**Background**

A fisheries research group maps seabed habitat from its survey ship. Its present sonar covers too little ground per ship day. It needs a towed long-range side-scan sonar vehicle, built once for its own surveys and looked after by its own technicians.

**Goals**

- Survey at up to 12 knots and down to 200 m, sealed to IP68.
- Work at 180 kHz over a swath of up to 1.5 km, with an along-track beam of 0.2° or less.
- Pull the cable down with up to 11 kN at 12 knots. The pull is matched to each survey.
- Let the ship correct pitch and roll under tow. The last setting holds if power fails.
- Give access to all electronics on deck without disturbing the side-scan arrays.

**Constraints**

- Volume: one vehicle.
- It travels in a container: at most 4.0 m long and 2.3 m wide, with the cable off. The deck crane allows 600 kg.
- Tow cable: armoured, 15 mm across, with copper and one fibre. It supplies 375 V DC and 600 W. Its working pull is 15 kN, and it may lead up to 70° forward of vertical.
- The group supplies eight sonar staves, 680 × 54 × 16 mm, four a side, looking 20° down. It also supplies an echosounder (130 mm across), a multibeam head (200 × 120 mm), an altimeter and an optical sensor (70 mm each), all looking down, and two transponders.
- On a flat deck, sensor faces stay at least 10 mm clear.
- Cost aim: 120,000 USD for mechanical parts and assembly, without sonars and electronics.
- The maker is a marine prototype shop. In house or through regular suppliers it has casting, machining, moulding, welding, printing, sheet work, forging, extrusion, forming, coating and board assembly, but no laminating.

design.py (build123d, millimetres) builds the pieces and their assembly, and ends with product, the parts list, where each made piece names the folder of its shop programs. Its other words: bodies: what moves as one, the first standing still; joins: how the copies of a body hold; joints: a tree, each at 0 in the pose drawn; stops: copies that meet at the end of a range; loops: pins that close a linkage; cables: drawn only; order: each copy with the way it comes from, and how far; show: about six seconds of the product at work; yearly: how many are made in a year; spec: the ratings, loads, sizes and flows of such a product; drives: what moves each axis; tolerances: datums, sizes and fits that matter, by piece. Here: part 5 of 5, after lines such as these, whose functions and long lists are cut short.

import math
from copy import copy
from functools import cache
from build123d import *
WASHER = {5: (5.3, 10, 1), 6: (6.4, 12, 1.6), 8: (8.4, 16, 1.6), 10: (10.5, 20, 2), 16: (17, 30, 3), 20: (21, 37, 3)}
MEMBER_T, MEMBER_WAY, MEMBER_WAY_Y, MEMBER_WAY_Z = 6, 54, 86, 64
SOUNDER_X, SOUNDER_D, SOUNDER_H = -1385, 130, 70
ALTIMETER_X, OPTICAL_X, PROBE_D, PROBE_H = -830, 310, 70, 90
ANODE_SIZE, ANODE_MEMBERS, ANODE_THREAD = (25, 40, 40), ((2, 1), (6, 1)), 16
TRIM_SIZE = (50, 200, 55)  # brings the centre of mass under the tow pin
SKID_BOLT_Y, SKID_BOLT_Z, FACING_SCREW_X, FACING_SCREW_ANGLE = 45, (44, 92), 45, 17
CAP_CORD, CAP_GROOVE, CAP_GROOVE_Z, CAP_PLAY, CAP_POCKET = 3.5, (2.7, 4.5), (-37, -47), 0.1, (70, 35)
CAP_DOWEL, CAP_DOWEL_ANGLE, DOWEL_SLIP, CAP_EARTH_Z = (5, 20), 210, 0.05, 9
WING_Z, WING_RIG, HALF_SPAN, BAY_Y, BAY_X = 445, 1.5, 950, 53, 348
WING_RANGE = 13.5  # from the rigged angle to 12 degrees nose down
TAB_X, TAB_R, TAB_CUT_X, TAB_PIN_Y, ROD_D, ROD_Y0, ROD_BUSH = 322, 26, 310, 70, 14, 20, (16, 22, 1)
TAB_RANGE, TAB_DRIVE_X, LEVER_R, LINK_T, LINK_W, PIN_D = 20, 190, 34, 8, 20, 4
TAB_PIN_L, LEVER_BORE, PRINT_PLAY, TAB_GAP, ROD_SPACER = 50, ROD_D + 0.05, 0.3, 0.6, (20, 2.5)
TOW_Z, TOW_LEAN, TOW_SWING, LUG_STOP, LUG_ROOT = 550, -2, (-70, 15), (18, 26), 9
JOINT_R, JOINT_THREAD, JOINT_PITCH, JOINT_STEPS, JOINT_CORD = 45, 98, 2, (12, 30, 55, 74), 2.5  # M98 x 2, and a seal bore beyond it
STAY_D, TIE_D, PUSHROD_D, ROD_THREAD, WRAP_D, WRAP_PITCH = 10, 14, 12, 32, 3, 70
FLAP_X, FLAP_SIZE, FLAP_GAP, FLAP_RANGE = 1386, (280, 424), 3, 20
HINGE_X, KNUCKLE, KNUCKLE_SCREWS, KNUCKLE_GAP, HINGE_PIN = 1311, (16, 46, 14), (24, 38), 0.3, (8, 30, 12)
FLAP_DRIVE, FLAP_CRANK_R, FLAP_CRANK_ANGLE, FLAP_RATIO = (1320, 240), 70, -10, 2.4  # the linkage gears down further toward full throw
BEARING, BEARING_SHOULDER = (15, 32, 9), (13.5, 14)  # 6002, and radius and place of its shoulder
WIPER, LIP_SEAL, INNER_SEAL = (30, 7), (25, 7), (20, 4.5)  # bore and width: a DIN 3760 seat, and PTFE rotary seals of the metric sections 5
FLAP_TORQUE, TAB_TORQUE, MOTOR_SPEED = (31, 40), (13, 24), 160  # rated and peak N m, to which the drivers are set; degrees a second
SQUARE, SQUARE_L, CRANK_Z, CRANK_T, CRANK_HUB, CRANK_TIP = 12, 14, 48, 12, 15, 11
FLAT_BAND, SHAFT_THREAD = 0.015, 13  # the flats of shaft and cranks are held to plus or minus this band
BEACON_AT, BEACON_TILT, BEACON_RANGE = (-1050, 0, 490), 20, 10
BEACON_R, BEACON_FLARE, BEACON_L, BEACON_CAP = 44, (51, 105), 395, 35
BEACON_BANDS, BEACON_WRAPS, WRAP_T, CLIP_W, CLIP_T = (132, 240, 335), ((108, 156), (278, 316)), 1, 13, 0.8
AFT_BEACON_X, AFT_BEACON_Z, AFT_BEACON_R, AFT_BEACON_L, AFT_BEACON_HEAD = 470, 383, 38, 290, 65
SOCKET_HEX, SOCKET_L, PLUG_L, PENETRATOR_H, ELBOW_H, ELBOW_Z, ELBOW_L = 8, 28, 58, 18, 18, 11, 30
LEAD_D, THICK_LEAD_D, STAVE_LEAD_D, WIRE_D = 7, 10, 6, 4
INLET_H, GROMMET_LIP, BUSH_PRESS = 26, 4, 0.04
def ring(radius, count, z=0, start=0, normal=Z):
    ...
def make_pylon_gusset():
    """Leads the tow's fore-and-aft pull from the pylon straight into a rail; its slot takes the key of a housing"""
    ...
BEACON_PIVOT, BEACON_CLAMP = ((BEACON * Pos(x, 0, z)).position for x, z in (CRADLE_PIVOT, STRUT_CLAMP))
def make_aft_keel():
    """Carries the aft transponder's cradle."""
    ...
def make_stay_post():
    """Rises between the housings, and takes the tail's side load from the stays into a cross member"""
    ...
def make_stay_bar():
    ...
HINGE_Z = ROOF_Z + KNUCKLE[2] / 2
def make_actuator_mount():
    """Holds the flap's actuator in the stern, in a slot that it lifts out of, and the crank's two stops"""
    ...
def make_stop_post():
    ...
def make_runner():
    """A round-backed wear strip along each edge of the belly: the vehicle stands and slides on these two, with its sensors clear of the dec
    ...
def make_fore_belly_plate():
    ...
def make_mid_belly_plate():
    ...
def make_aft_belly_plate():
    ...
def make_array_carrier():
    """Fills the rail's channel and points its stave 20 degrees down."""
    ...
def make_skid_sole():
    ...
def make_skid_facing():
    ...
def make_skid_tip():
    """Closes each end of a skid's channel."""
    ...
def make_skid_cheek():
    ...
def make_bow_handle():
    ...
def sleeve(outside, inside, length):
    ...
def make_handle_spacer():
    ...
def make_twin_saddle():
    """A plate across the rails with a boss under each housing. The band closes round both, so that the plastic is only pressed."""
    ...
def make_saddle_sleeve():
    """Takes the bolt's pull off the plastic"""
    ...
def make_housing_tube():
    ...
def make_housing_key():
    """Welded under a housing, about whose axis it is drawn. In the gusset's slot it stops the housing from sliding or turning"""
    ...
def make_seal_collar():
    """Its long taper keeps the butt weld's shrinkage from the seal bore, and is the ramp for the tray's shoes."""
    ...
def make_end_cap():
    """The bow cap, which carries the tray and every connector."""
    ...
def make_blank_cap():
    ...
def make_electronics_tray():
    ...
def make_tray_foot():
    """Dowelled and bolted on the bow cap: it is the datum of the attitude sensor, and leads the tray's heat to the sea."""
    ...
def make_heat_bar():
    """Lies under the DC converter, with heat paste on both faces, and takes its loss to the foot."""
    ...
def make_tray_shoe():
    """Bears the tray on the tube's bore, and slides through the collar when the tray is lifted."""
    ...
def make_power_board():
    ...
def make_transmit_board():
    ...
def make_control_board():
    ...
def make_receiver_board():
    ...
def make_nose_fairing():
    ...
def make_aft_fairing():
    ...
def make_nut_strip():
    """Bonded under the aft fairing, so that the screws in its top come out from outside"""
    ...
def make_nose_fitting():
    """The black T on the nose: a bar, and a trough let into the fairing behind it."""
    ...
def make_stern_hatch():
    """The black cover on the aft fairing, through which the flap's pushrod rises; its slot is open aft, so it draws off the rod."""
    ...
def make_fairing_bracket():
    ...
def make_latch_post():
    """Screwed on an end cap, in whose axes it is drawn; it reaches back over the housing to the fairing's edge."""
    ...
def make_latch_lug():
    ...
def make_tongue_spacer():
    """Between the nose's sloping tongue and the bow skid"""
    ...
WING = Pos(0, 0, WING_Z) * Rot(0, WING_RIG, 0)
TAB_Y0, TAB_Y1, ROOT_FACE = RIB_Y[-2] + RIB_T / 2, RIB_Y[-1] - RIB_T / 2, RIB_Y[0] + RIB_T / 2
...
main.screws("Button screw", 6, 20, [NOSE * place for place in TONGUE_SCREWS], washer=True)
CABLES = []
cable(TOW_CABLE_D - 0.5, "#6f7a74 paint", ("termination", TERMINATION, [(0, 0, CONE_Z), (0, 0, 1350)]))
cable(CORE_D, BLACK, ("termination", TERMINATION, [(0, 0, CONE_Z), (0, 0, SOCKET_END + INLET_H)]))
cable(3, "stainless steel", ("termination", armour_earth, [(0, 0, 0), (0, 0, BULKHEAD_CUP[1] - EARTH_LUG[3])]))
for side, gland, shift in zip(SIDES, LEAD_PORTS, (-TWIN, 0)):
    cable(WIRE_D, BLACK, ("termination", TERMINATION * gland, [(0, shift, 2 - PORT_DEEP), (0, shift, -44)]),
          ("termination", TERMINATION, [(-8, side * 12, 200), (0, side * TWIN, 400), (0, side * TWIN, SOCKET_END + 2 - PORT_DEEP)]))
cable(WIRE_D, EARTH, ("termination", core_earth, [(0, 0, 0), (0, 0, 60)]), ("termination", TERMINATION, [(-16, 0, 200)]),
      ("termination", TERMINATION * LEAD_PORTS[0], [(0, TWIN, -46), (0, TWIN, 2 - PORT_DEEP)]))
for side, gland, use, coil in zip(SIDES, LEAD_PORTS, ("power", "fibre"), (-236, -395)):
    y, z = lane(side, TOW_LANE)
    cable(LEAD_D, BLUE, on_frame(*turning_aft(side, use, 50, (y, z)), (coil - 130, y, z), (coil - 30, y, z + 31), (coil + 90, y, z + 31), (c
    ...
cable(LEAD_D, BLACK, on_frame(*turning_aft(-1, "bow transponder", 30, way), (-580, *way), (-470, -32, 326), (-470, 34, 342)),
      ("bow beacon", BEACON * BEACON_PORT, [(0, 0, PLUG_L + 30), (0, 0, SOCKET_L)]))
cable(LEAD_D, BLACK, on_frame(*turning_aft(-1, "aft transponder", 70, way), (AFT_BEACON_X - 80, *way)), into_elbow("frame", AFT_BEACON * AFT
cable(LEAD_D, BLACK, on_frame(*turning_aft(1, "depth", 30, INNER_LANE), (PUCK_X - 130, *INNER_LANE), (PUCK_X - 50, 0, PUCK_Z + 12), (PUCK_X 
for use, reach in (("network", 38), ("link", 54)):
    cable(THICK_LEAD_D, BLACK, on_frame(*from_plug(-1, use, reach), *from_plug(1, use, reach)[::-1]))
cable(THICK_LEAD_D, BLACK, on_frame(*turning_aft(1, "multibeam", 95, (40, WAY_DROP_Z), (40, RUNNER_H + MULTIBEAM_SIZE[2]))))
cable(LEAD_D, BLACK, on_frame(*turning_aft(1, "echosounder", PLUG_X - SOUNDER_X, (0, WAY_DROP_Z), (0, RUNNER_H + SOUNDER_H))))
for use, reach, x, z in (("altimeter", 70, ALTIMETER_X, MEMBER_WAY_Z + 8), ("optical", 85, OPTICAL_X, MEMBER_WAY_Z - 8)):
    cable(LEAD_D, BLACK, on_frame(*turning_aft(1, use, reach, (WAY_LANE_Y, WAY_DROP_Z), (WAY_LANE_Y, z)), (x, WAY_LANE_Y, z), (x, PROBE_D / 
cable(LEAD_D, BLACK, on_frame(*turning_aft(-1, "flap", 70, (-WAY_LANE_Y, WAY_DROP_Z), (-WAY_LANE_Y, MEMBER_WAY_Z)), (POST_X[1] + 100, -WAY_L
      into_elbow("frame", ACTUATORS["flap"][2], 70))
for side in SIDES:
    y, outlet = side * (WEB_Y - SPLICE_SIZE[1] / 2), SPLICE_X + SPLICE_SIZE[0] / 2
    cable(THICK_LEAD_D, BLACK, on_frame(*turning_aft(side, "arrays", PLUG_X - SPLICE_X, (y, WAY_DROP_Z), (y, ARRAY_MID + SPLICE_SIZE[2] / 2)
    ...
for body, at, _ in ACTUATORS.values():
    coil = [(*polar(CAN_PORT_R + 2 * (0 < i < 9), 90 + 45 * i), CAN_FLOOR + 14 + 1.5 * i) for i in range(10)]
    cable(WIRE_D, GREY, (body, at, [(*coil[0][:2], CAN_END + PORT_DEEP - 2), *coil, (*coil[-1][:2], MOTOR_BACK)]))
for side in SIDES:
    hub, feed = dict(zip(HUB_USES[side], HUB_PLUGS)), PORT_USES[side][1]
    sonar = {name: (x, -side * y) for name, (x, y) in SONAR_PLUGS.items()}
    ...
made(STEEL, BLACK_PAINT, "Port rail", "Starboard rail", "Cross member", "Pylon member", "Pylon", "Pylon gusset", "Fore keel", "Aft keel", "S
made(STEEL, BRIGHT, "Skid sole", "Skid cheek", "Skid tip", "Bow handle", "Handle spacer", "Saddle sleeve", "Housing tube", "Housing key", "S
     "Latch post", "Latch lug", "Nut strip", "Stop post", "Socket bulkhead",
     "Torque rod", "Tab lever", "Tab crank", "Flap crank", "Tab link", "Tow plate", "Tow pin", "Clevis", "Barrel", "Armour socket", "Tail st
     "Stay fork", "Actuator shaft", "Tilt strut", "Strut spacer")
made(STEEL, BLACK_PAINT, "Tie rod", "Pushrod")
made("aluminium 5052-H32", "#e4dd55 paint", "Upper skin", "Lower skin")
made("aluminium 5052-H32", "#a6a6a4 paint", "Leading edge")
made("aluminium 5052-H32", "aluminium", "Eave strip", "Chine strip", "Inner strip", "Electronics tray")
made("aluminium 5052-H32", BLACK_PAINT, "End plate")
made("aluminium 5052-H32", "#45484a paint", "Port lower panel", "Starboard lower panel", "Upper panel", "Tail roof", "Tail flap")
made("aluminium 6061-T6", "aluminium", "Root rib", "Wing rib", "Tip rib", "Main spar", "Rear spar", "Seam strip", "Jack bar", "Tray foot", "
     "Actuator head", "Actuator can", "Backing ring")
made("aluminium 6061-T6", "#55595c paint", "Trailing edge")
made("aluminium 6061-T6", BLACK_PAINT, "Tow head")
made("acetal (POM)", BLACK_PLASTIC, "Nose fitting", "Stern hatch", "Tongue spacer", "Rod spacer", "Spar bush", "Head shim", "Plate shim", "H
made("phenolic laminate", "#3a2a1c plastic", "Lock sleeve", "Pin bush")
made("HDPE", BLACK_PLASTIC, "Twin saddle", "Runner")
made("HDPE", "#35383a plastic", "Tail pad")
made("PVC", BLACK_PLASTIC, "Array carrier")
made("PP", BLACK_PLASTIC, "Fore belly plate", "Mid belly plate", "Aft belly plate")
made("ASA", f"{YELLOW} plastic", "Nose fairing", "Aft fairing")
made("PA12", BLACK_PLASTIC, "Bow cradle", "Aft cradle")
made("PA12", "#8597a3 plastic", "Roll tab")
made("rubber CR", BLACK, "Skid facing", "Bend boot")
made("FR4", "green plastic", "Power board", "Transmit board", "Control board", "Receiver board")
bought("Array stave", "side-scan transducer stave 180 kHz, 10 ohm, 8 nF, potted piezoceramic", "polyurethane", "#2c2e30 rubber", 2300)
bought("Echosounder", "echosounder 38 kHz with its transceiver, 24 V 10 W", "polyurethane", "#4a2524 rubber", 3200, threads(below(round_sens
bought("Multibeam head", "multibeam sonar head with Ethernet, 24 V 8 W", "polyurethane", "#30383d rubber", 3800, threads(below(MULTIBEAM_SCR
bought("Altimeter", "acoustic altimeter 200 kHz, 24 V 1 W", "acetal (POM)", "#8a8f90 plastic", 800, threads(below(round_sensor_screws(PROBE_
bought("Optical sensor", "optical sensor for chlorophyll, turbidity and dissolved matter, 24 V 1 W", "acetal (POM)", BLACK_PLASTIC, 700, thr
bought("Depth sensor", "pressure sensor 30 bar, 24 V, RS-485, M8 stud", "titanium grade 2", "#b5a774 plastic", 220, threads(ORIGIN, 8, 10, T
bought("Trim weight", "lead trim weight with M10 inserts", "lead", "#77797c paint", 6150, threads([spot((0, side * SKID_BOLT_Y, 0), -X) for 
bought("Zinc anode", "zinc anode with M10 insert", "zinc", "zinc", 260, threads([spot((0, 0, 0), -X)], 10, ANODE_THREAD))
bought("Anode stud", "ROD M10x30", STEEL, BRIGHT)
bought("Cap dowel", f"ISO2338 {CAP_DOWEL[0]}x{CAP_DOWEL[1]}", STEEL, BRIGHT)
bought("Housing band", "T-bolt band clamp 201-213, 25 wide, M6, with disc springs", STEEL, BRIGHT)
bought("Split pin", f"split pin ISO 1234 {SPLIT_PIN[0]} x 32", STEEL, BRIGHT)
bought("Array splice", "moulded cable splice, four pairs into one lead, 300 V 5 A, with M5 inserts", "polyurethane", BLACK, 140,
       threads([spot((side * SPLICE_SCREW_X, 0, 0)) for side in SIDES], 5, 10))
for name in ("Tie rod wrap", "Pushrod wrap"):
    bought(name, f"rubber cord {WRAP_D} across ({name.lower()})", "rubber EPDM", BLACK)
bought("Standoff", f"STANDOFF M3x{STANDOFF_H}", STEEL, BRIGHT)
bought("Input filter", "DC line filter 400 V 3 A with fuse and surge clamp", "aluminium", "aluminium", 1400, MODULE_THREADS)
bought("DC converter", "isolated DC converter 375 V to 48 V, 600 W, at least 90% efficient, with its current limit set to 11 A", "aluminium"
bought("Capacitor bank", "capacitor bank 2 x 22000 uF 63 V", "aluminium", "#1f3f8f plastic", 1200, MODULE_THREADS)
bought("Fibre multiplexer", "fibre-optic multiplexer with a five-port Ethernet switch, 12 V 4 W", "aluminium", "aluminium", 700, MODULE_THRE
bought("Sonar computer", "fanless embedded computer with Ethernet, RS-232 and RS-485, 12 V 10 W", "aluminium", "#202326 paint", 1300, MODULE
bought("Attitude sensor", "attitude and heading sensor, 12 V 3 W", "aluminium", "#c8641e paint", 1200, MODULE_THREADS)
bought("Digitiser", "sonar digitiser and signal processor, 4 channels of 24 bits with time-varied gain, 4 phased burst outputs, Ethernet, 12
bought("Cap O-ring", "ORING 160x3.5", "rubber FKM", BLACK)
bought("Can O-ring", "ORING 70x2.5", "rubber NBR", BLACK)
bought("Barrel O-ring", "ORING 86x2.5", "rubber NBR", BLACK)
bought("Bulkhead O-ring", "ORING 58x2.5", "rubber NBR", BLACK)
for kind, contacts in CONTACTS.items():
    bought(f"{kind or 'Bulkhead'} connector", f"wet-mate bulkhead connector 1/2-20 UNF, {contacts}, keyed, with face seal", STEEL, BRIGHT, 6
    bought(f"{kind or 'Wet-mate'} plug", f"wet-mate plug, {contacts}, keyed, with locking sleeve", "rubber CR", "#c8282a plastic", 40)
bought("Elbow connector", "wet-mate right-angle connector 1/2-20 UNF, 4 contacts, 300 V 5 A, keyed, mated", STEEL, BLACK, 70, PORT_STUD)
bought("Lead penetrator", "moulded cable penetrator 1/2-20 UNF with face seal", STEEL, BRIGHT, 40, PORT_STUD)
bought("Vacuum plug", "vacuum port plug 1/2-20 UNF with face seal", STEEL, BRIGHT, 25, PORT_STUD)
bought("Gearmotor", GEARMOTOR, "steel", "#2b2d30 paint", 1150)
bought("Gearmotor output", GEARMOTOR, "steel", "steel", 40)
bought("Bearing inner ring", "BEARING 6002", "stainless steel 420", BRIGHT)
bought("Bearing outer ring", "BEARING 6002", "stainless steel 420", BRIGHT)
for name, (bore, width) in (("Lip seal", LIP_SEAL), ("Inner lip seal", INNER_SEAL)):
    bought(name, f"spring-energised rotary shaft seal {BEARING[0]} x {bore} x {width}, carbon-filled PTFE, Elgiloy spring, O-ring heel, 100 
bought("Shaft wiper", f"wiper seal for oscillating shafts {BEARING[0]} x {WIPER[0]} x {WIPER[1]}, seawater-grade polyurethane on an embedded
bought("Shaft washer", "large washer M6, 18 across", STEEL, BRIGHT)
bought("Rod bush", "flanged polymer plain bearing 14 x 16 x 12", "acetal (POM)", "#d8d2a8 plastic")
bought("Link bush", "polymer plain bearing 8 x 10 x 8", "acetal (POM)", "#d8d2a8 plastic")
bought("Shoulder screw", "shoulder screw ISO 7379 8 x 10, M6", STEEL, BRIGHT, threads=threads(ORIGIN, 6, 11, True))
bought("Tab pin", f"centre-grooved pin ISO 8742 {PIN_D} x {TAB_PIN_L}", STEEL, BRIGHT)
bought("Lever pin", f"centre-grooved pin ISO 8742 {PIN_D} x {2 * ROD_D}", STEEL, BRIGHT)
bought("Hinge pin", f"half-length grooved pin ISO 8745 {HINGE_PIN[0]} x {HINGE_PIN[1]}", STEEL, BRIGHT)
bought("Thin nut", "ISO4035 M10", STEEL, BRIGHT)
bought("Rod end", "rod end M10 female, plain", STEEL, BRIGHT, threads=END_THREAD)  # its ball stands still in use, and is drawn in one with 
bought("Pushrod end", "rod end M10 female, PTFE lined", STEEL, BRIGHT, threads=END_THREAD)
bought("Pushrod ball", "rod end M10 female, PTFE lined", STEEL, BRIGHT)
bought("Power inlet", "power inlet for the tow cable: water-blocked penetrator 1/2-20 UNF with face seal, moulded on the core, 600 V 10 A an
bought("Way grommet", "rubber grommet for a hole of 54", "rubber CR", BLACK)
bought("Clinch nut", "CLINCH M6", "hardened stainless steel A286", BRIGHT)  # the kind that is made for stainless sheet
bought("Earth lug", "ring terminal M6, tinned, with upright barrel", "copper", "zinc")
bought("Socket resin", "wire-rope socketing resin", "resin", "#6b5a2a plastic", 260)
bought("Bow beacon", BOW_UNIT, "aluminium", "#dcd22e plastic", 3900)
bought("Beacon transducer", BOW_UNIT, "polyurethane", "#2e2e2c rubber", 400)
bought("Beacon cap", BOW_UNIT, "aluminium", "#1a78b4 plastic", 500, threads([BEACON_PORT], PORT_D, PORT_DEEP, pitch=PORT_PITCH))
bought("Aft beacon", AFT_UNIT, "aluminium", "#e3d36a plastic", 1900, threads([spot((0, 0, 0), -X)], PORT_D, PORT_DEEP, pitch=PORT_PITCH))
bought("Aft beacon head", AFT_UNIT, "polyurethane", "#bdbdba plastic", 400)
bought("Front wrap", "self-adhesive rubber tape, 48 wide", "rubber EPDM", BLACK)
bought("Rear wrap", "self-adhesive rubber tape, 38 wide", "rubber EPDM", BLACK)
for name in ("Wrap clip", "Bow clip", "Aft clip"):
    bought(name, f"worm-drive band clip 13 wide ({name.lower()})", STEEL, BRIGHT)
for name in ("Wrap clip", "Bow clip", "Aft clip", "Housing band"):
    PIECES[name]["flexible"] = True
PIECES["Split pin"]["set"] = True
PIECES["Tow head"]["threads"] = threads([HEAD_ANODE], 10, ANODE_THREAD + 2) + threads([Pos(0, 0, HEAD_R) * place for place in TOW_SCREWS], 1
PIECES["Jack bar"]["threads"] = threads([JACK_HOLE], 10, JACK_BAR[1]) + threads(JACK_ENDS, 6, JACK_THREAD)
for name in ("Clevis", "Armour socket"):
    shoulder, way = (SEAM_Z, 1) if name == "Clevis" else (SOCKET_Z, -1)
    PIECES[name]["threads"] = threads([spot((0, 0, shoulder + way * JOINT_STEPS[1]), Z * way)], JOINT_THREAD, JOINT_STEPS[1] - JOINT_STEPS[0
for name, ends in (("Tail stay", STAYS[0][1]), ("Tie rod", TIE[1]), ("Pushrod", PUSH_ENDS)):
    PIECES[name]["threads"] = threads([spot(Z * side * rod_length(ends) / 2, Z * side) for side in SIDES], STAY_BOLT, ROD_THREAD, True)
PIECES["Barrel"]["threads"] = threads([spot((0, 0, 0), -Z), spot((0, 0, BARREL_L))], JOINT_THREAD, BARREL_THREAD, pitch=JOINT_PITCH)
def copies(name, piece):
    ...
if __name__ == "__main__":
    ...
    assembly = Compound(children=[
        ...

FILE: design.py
        *copies("Pylon gusset", make_pylon_gusset()),  # Pylon gusset
        *copies("Aft keel", make_aft_keel()),  # Aft keel
        *copies("Stay post", make_stay_post()),  # Stay post
        *copies("Actuator mount", make_actuator_mount()),  # Actuator mount
        *copies("Fairing bracket", make_fairing_bracket()),  # Fairing bracket
        *copies("Way grommet", make_grommet(MEMBER_WAY, MEMBER_WAY - 8, MEMBER_T)),  # Way grommet
        *copies("Skid sole", make_skid_sole()),  # Skid sole
        *copies("Skid cheek", make_skid_cheek()),  # Skid cheek
        *copies("Skid tip", make_skid_tip()),  # Skid tip
        *copies("Skid facing", make_skid_facing()),  # Skid facing
        *copies("Washer M6", make_washer(6)),  # Washer M6
        *copies("Button screw M6x20", make_screw("Button screw", 6, 20)),  # Button screw M6x20
        *copies("Lock nut M6", make_nut(6)),  # Lock nut M6
        *copies("Cap screw M10x25", make_screw("Cap screw", 10, 25)),  # Cap screw M10x25
        *copies("Lock nut M10", make_nut(10)),  # Lock nut M10
        *copies("Handle spacer", make_handle_spacer()),  # Handle spacer
        *copies("Bow handle", make_bow_handle()),  # Bow handle
        *copies("Cap screw M10x140", make_screw("Cap screw", 10, 140)),  # Cap screw M10x140
        *copies("Trim weight", lump(TRIM_SIZE, (-SKID_BOLT_Y, SKID_BOLT_Y))),  # Trim weight
        *copies("Zinc anode", lump(ANODE_SIZE, (0,))),  # Zinc anode
        *copies("Hexagon bolt M10x20", make_screw("Hexagon bolt", 10, 20)),  # Hexagon bolt M10x20
        *copies("Twin saddle", make_twin_saddle()),  # Twin saddle
        *copies("Saddle sleeve", make_saddle_sleeve()),  # Saddle sleeve
        *copies("Washer M8", make_washer(8)),  # Washer M8
        *copies("Cap screw M8x30", make_screw("Cap screw", 8, 30)),  # Cap screw M8x30
        *copies("Lock nut M8", make_nut(8)),  # Lock nut M8
        *copies("Bow cradle", make_bow_cradle()),  # Bow cradle
        *copies("Tilt strut", make_tilt_strut()),  # Tilt strut
        *copies("Button screw M6x60", make_screw("Button screw", 6, 60)),  # Button screw M6x60
        *copies("Cap screw M8x60", make_screw("Cap screw", 8, 60)),  # Cap screw M8x60
        *copies("Strut spacer", make_strut_spacer()),  # Strut spacer
        *copies("Washer M10", make_washer(10)),  # Washer M10
        *copies("Hexagon bolt M10x50", make_screw("Hexagon bolt", 10, 50)),  # Hexagon bolt M10x50
        *copies("Aft cradle", make_aft_cradle()),  # Aft cradle
        *copies("Button screw M6x55", make_screw("Button screw", 6, 55)),  # Button screw M6x55
        *copies("End cap", make_end_cap()),  # End cap
        *copies("Cap O-ring", make_o_ring(160, CAP_CORD)),  # Cap O-ring
        *copies("Cap dowel", make_dowel(*CAP_DOWEL)),  # Cap dowel
        *copies("Earth lug", make_earth_lug()),  # Earth lug
        *copies("Cap screw M6x10", make_screw("Cap screw", 6, 10)),  # Cap screw M6x10
        *copies("Bulkhead connector", make_bulkhead_connector()),  # Bulkhead connector
        *copies("Power connector", make_bulkhead_connector()),  # Power connector
        *copies("Ethernet connector", make_bulkhead_connector()),  # Ethernet connector
        *copies("Multi-way connector", make_bulkhead_connector()),  # Multi-way connector
        *copies("Vacuum plug", make_penetrator(SOCKET_HEX)),  # Vacuum plug
        *copies("Electronics tray", make_electronics_tray()),  # Electronics tray
        *copies("Standoff", make_standoff()),  # Standoff
        *copies("Tray foot", make_tray_foot()),  # Tray foot
        *copies("Tray shoe", make_tray_shoe()),  # Tray shoe
        *copies("Heat bar", make_heat_bar()),  # Heat bar
        *copies("Countersunk screw M6x35", make_screw("Countersunk screw", 6, 35)),  # Countersunk screw M6x35
        *copies("Countersunk screw M4x12", make_screw("Countersunk screw", 4, 12)),  # Countersunk screw M4x12
        *copies("Cap screw M5x12", make_screw("Cap screw", 5, 12)),  # Cap screw M5x12
        *copies("Cap screw M5x16", make_screw("Cap screw", 5, 16)),  # Cap screw M5x16
        *copies("DC converter", make_module(42)),  # DC converter
        *copies("Input filter", make_module(56)),  # Input filter
        *copies("Capacitor bank", make_capacitor_bank()),  # Capacitor bank
        *copies("Digitiser", make_module(40)),  # Digitiser
        *copies("Cap screw M4x8", make_screw("Cap screw", 4, 8)),  # Cap screw M4x8
        *copies("Power board", make_power_board()),  # Power board
        *copies("Transmit board", make_transmit_board()),  # Transmit board
        *copies("Receiver board", make_receiver_board()),  # Receiver board
        *copies("Cap screw M3x8", make_screw("Cap screw", 3, 8)),  # Cap screw M3x8
        *copies("Cap screw M6x30", make_screw("Cap screw", 6, 30)),  # Cap screw M6x30
        *copies("Housing tube", make_housing_tube()),  # Housing tube
        *copies("Seal collar", make_seal_collar()),  # Seal collar
        *copies("Housing key", make_housing_key()),  # Housing key
        *copies("Blank cap", make_blank_cap()),  # Blank cap
        *copies("Cap screw M6x35", make_screw("Cap screw", 6, 35)),  # Cap screw M6x35
        *copies("Housing band", make_housing_band()),  # Housing band
        *copies("Cap screw M6x16", make_screw("Cap screw", 6, 16)),  # Cap screw M6x16
        *copies("Latch post", make_latch_post()),  # Latch post
        *copies("Countersunk screw M5x20", make_screw("Countersunk screw", 5, 20)),  # Countersunk screw M5x20
        *copies("Wet-mate plug", make_plug(LEAD_D)),  # Wet-mate plug
        *copies("Power plug", make_plug(LEAD_D)),  # Power plug
        *copies("Ethernet plug", make_plug(THICK_LEAD_D)),  # Ethernet plug
        *copies("Multi-way plug", make_plug(THICK_LEAD_D)),  # Multi-way plug
        *copies("Optical connector", make_bulkhead_connector()),  # Optical connector
        *copies("Attitude sensor", make_module(60)),  # Attitude sensor
        *copies("Fibre multiplexer", make_module(32)),  # Fibre multiplexer
        *copies("Sonar computer", make_module(54)),  # Sonar computer
        *copies("Control board", make_control_board()),  # Control board
        *copies("Optical plug", make_plug(LEAD_D)),  # Optical plug
        *copies("Depth sensor", make_depth_sensor()),  # Depth sensor
        *copies("Stay bar", make_stay_bar()),  # Stay bar
        *copies("Stay fork", make_stay_fork()),  # Stay fork
        *copies("Hexagon bolt M10x25", make_screw("Hexagon bolt", 10, 25)),  # Hexagon bolt M10x25
        *copies("Countersunk screw M10x30", make_screw("Countersunk screw", 10, 30)),  # Countersunk screw M10x30
        *copies("Actuator head", make_actuator_head()),  # Actuator head
        *copies("Inner lip seal", make_lip_seal(*INNER_SEAL)),  # Inner lip seal
        *copies("Backing ring", make_backing_ring()),  # Backing ring
        *copies("Lip seal", make_lip_seal(*LIP_SEAL)),  # Lip seal
        *copies("Shaft wiper", make_shaft_wiper()),  # Shaft wiper
        *copies("Actuator shaft", make_actuator_shaft()),  # Actuator shaft
        *copies("Bearing inner ring", make_inner_ring()),  # Bearing inner ring
        *copies("Bearing outer ring", make_outer_ring()),  # Bearing outer ring
        *copies("Gearmotor", make_gearmotor()),  # Gearmotor
        *copies("Gearmotor output", make_gearmotor_output()),  # Gearmotor output
        *copies("Cap screw M4x60", make_screw("Cap screw", 4, 60)),  # Cap screw M4x60
        *copies("Can O-ring", make_o_ring(70, JOINT_CORD)),  # Can O-ring
        *copies("Actuator can", make_actuator_can()),  # Actuator can
        *copies("Elbow connector", make_elbow_connector()),  # Elbow connector
        *copies("Cap screw M6x20", make_screw("Cap screw", 6, 20)),  # Cap screw M6x20
        *copies("Stop post", make_stop_post()),  # Stop post
        *copies("Cap screw M10x60", make_screw("Cap screw", 10, 60)),  # Cap screw M10x60
        *copies("Flap crank", make_flap_crank()),  # Flap crank
        *copies("Shaft washer", sleeve(18, WASHER[6][0], WASHER[6][2])),  # Shaft washer
        *copies("Button screw M6x12", make_screw("Button screw", 6, 12)),  # Button screw M6x12
        *copies("Pushrod", make_pushrod()),  # Pushrod
        *copies("Pushrod wrap", make_rod_wrap(PUSHROD_D, PUSH_ENDS)),  # Pushrod wrap
        *copies("Thin nut", make_nut(10, thin=True)),  # Thin nut
        *copies("Pushrod end", make_rod_end(ball=False)),  # Pushrod end

        *copies("Pushrod ball", make_rod_ball()),  # Pushrod ball
        *copies("Cap screw M10x30", make_screw("Cap screw", 10, 30)),  # Cap screw M10x30
        *copies("Tail block", make_tail_block()),  # Tail block
        *copies("Port lower panel", make_port_lower_panel()),  # Port lower panel
        *copies("Tail pad", make_tail_pad()),  # Tail pad
        *copies("Button screw M6x18", make_screw("Button screw", 6, 18)),  # Button screw M6x18
        *copies("Array splice", make_array_splice()),  # Array splice
        *copies("Countersunk screw M5x12", make_screw("Countersunk screw", 5, 12)),  # Countersunk screw M5x12
        *copies("Array carrier", make_array_carrier()),  # Array carrier
        *copies("Array stave", make_array_stave()),  # Array stave
        *copies("Cap screw M8x55", make_screw("Cap screw", 8, 55)),  # Cap screw M8x55
        *copies("Starboard lower panel", make_starboard_lower_panel()),  # Starboard lower panel
        *copies("Fore belly plate", make_fore_belly_plate()),  # Fore belly plate
        *copies("Echosounder", round_sensor(SOUNDER_D, SOUNDER_H)),  # Echosounder
        *copies("Countersunk screw M6x20", make_screw("Countersunk screw", 6, 20)),  # Countersunk screw M6x20
        *copies("Multibeam head", make_multibeam()),  # Multibeam head
        *copies("Altimeter", round_sensor(PROBE_D, PROBE_H)),  # Altimeter
        *copies("Countersunk screw M6x18", make_screw("Countersunk screw", 6, 18)),  # Countersunk screw M6x18
        *copies("Mid belly plate", make_mid_belly_plate()),  # Mid belly plate
        *copies("Optical sensor", round_sensor(PROBE_D, PROBE_H)),  # Optical sensor
        *copies("Aft belly plate", make_aft_belly_plate()),  # Aft belly plate
        *copies("Runner", make_runner()),  # Runner
        *copies("Countersunk screw M6x30", make_screw("Countersunk screw", 6, 30)),  # Countersunk screw M6x30
        *copies("Tow head", make_tow_head()),  # Tow head
        *copies("Spar bush", make_spar_bush()),  # Spar bush
        *copies("Anode stud", make_screw("Stud", 10, 30)),  # Anode stud
        *copies("Main spar", make_main_spar()),  # Main spar
        *copies("Root rib", make_root_rib()),  # Root rib
        *copies("Rod bush", make_rod_bush()),  # Rod bush
        *copies("Tab crank", make_tab_crank()),  # Tab crank
        *copies("Jack bar", make_jack_bar()),  # Jack bar
        *copies("Hexagon bolt M10x30", make_screw("Hexagon bolt", 10, 30)),  # Hexagon bolt M10x30
        *copies("Hexagon bolt M10x70", make_screw("Hexagon bolt", 10, 70)),  # Hexagon bolt M10x70
        *copies("Cap screw M6x25", make_screw("Cap screw", 6, 25)),  # Cap screw M6x25
        *copies("Rear spar", make_rear_spar()),  # Rear spar
        *copies("Wing rib", make_wing_rib()),  # Wing rib
        *copies("Torque rod", make_torque_rod()),  # Torque rod
        *copies("Roll tab", make_roll_tab()),  # Roll tab
        *copies("Tab pin", make_grooved_pin(PIN_D, TAB_PIN_L, (TAB_PIN_L - ROD_D) / 2, ROD_D)),  # Tab pin
        *copies("Rod spacer", make_rod_spacer()),  # Rod spacer
        *copies("Tab lever", make_tab_lever()),  # Tab lever
        *copies("Lever pin", make_grooved_pin(PIN_D, 2 * ROD_D, ROD_D / 2, ROD_D)),  # Lever pin
        *copies("Tab link", make_tab_link()),  # Tab link
        *copies("Link bush", make_link_bush()),  # Link bush
        *copies("Shoulder screw", make_shoulder_screw()),  # Shoulder screw
        *copies("Tip rib", make_tip_rib()),  # Tip rib
        *copies("Set screw M6x12", make_screw("Set screw", 6, 12)),  # Set screw M6x12
        *copies("Seam strip", make_seam_strip()),  # Seam strip
        *copies("Lower skin", make_lower_skin()),  # Lower skin
        *copies("Trailing edge", make_trailing_edge()),  # Trailing edge
        *copies("Upper skin", make_upper_skin()),  # Upper skin
        *copies("Countersunk screw M5x10", make_screw("Countersunk screw", 5, 10)),  # Countersunk screw M5x10
        *copies("Leading edge", make_leading_edge()),  # Leading edge
        *copies("End plate", make_end_plate()),  # End plate
        *copies("Button screw M6x16", make_screw("Button screw", 6, 16)),  # Button screw M6x16
        *copies("Head shim", make_head_shim()),  # Head shim
        *copies("Washer M16", make_washer(16)),  # Washer M16
        *copies("Hexagon bolt M16x130", make_screw("Hexagon bolt", 16, 130)),  # Hexagon bolt M16x130
        *copies("Lock nut M16", make_nut(16)),  # Lock nut M16
        *copies("Lock sleeve", make_lock_sleeve()),  # Lock sleeve
        *copies("Lock bolt", make_screw("Hexagon bolt", 16, 230)),  # Lock bolt
        *copies("Aft fairing", make_aft_fairing()),  # Aft fairing
        *copies("Latch lug", make_latch_lug()),  # Latch lug
        *copies("Washer M5", make_washer(5)),  # Washer M5
        *copies("Button screw M5x20", make_screw("Button screw", 5, 20)),  # Button screw M5x20
        *copies("Nut strip", make_nut_strip()),  # Nut strip
        *copies("Cap screw M8x70", make_screw("Cap screw", 8, 70)),  # Cap screw M8x70
        *copies("Stern hatch", make_stern_hatch()),  # Stern hatch
        *copies("Tail flap", make_tail_flap()),  # Tail flap
        *copies("Flap knuckle", make_flap_knuckle()),  # Flap knuckle
        *copies("Hinge pin", make_grooved_pin(*HINGE_PIN[:2], 0, HINGE_PIN[2])),  # Hinge pin
        *copies("Button screw M5x16", make_screw("Button screw", 5, 16)),  # Button screw M5x16
        *copies("Flap horn", make_flap_horn()),  # Flap horn
        *copies("Tail roof", make_tail_roof()),  # Tail roof
        *copies("Hinge block", make_hinge_block()),  # Hinge block
        *copies("Eave strip", make_eave_strip()),  # Eave strip
        *copies("Upper panel", make_upper_panel()),  # Upper panel
        *copies("Chine strip", make_chine_strip()),  # Chine strip
        *copies("Inner strip", make_inner_strip()),  # Inner strip
        *copies("Tie rod", make_tie_rod()),  # Tie rod
        *copies("Tie rod wrap", make_rod_wrap(TIE_D, TIE[1])),  # Tie rod wrap
        *copies("Rod end", make_rod_end()),  # Rod end
        *copies("Cap screw M10x40", make_screw("Cap screw", 10, 40)),  # Cap screw M10x40
        *copies("Tail stay", make_tail_stay()),  # Tail stay
        *copies("Bow beacon", make_bow_beacon()),  # Bow beacon
        *copies("Beacon transducer", make_beacon_transducer()),  # Beacon transducer
        *copies("Beacon cap", make_beacon_cap()),  # Beacon cap
        *copies("Front wrap", make_beacon_wrap(0)),  # Front wrap
        *copies("Rear wrap", make_beacon_wrap(1)),  # Rear wrap
        *copies("Wrap clip", make_worm_clip(BEACON_R + WRAP_T, BEACON_R)),  # Wrap clip
        *copies("Bow clip", make_worm_clip(BEACON_R, BEACON_R)),  # Bow clip
        *copies("Aft beacon", make_aft_beacon()),  # Aft beacon
        *copies("Aft beacon head", make_aft_beacon_head()),  # Aft beacon head
        *copies("Aft clip", make_worm_clip(AFT_BEACON_R, AFT_BEACON_R)),  # Aft clip
        *copies("Plate shim", make_plate_shim()),  # Plate shim
        *copies("Tow plate", make_tow_plate()),  # Tow plate
        *copies("Cap screw M12x40", make_screw("Cap screw", 12, 40)),  # Cap screw M12x40
        *copies("Clevis", make_clevis()),  # Clevis
        *copies("Pin bush", make_pin_bush()),  # Pin bush
        *copies("Lead penetrator", make_penetrator(PENETRATOR_H)),  # Lead penetrator
        *copies("Barrel O-ring", make_o_ring(86, JOINT_CORD)),  # Barrel O-ring
        *copies("Barrel", make_barrel()),  # Barrel
        *copies("Socket bulkhead", make_socket_bulkhead()),  # Socket bulkhead
        *copies("Power inlet", make_penetrator(INLET_H)),  # Power inlet
        *copies("Bulkhead O-ring", make_o_ring(58, JOINT_CORD)),  # Bulkhead O-ring
        *copies("Armour socket", make_armour_socket()),  # Armour socket
        *copies("Socket resin", make_socket_resin()),  # Socket resin
        *copies("Cap screw M5x30", make_screw("Cap screw", 5, 30)),  # Cap screw M5x30
        *copies("Bend boot", make_bend_boot()),  # Bend boot
        *copies("Tow pin", make_tow_pin()),  # Tow pin
        *copies("Set screw M8x20", make_screw("Set screw", 8, 20)),  # Set screw M8x20
        *copies("Washer M20", make_washer(20)),  # Washer M20
        *copies("Lock nut M20", make_nut(20)),  # Lock nut M20
        *copies("Split pin", make_split_pin()),  # Split pin
        *copies("Nose fairing", make_nose_fairing()),  # Nose fairing
        *copies("Nose fitting", make_nose_fitting()),  # Nose fitting
        *copies("Tongue spacer", make_tongue_spacer()),  # Tongue spacer
    ])


def hinge(name, on, moves, at, limits=None, **words):
    return {"name": name, "type": "hinge", "on": on, "moves": moves, "at": listed(at), "axis": [0, 1, 0], **({"range": list(limits)} if limits else {}), **words}


def in_wing(x, y, z):
    return (WING * Pos(x, y, z)).position


def drive(joint, motor, torque, ratio=1):
    """ratio is that of the linkage in its middle, where it is least."""
    return {"joint": joint, "by": motor, "rated": round(torque[0] * ratio), "peak": round(torque[1] * ratio), "speed": round(MOTOR_SPEED / ratio), "brake": True}


def flats(*squares):
    """The four faces of each drive square, given by its size and level."""
    return [{"at": listed(place.position), "place": FLAT_BAND} for across, z in squares for place in ring(across / 2, 4, z)]


def sealing(d, z, size, ra):
    """A round face that a seal bears on, at that level."""
    return {"at": [d / 2, 0, z], "size": size, "ra": ra}


def flying(seconds, cable_angle, flap, roll):
    return {"move": {"wing incidence": -8, "beacon tilt": 6, "tow pivot": cable_angle, "tail flap": flap, "port tab": roll, "starboard tab": -roll}, "seconds": seconds}


TOW_RANGE = [angle - TOW_LEAN for angle in TOW_SWING]
HELD_CLOSE = {"Actuator shaft": [*flats(*((across, z + way * SQUARE_L / 2) for across, z, way in SHAFT_SQUARES)), sealing(BEARING[0], sum(SEAL_TRACK) / 2, "h8", 0.2)],
              "Actuator head": [sealing(bore, floor + width / 2, "H8", 0.8) for (bore, width), floor in ((LIP_SEAL, BACKING_Z), (INNER_SEAL, SEAL_FLOOR))],
              "Flap crank": flats((SQUARE, 0)), "Tab crank": flats((SQUARE, 0))}

product = {
    "name": "Towed long-range side-scan sonar vehicle",
    "yearly": 1,
    "pieces": PIECES,
    "bodies": BODIES,
    "joins": JOINS,
    "joints": [
        hinge("tow pivot", "frame", "termination", (0, 0, TOW_Z), TOW_RANGE, holds_by="load"),
        # The next two are set on deck with their clamp bolt slackened; it and the wing's jack screw have no joint of their own
        hinge("wing incidence", "frame", "wing", (0, 0, WING_Z), (-WING_RANGE, 0), holds_by=["Lock sleeve-1", "Pylon-1"]),
        hinge("beacon tilt", "frame", "bow beacon", BEACON_PIVOT, (0, BEACON_RANGE), holds_by=["Tilt strut-1", "Strut spacer-1"]),
        hinge("tail flap", "frame", "tail flap", (HINGE_X, 0, HINGE_Z), (-FLAP_RANGE, FLAP_RANGE)),  # the crank meets a stop post half a degree beyond each end
        hinge("pushrod", "tail flap", "pushrod", PUSH_HEAD),  # both its ends are balls that only turn about their pins
        hinge("flap crank", "frame", "flap crank", (FLAP_DRIVE[0], 0, FLAP_DRIVE[1])),
        *(joint for side, name in SIDE_NAME.items() for joint in (
            hinge(f"{name} tab", "wing", f"{name} tab", in_wing(TAB_X, side * TAB_MID, 0), (-TAB_RANGE, TAB_RANGE)),
            hinge(f"{name} tab link", f"{name} tab", f"{name} tab link", in_wing(TAB_X, side * (CRANK_Y - CRANK_T + 1), LEVER_R)),
            hinge(f"{name} tab crank", "wing", f"{name} tab crank", in_wing(TAB_DRIVE_X, side * ROOT_FACE, 0)))),
    ],
    "loops": [{"between": ["pushrod", "flap crank"], "at": listed(PUSH_FOOT), "axis": [0, 1, 0]},
              *({"between": [f"{name} tab link", f"{name} tab crank"], "at": listed(in_wing(TAB_DRIVE_X, side * (CRANK_Y - CRANK_T + 1), LEVER_R)), "axis": [0, 1, 0]} for side, name in SIDE_NAME.items())],
    "stops": [*({"joint": "tow pivot", "at": angle, "between": ["Clevis-1", "Tow plate-1"]} for angle in TOW_RANGE),
              *({"joint": "wing incidence", "at": angle, "between": ["Lock bolt-1", "Pylon-1"]} for angle in (-WING_RANGE, 0)),
              *({"joint": "beacon tilt", "at": angle, "between": ["Tilt strut-1", "Hexagon bolt M10x50-1"]} for angle in (0, BEACON_RANGE))],
    "drives": [drive("tail flap", flap_motor, FLAP_TORQUE, FLAP_RATIO), *(drive(f"{name} tab", tab_motors[side], TAB_TORQUE) for side, name in SIDE_NAME.items())],
    "tolerances": {name: {"features": features} for name, features in HELD_CLOSE.items()},
    "cables": CABLES,
    "order": ORDER,
    "show": [flying(1.2, 0, 0, 0), flying(1.5, -55, 18, 0), flying(1.1, -55, -18, 18), flying(1.1, -40, 8, -18), flying(1.3, 0, 0, 0)],
    "spec": {"grams": 500000, "volts": 375, "watts": 600, "ip": 68,
             "loads": [{"on": "Upper skin-1", "newtons": 11000, "way": [0, 0, -1]},  # the wing's pull at 12 knots
                       {"on": "Tail flap-1", "newtons": 2100, "way": [0, 0, -1]}]},  # full throw at 12 knots
}
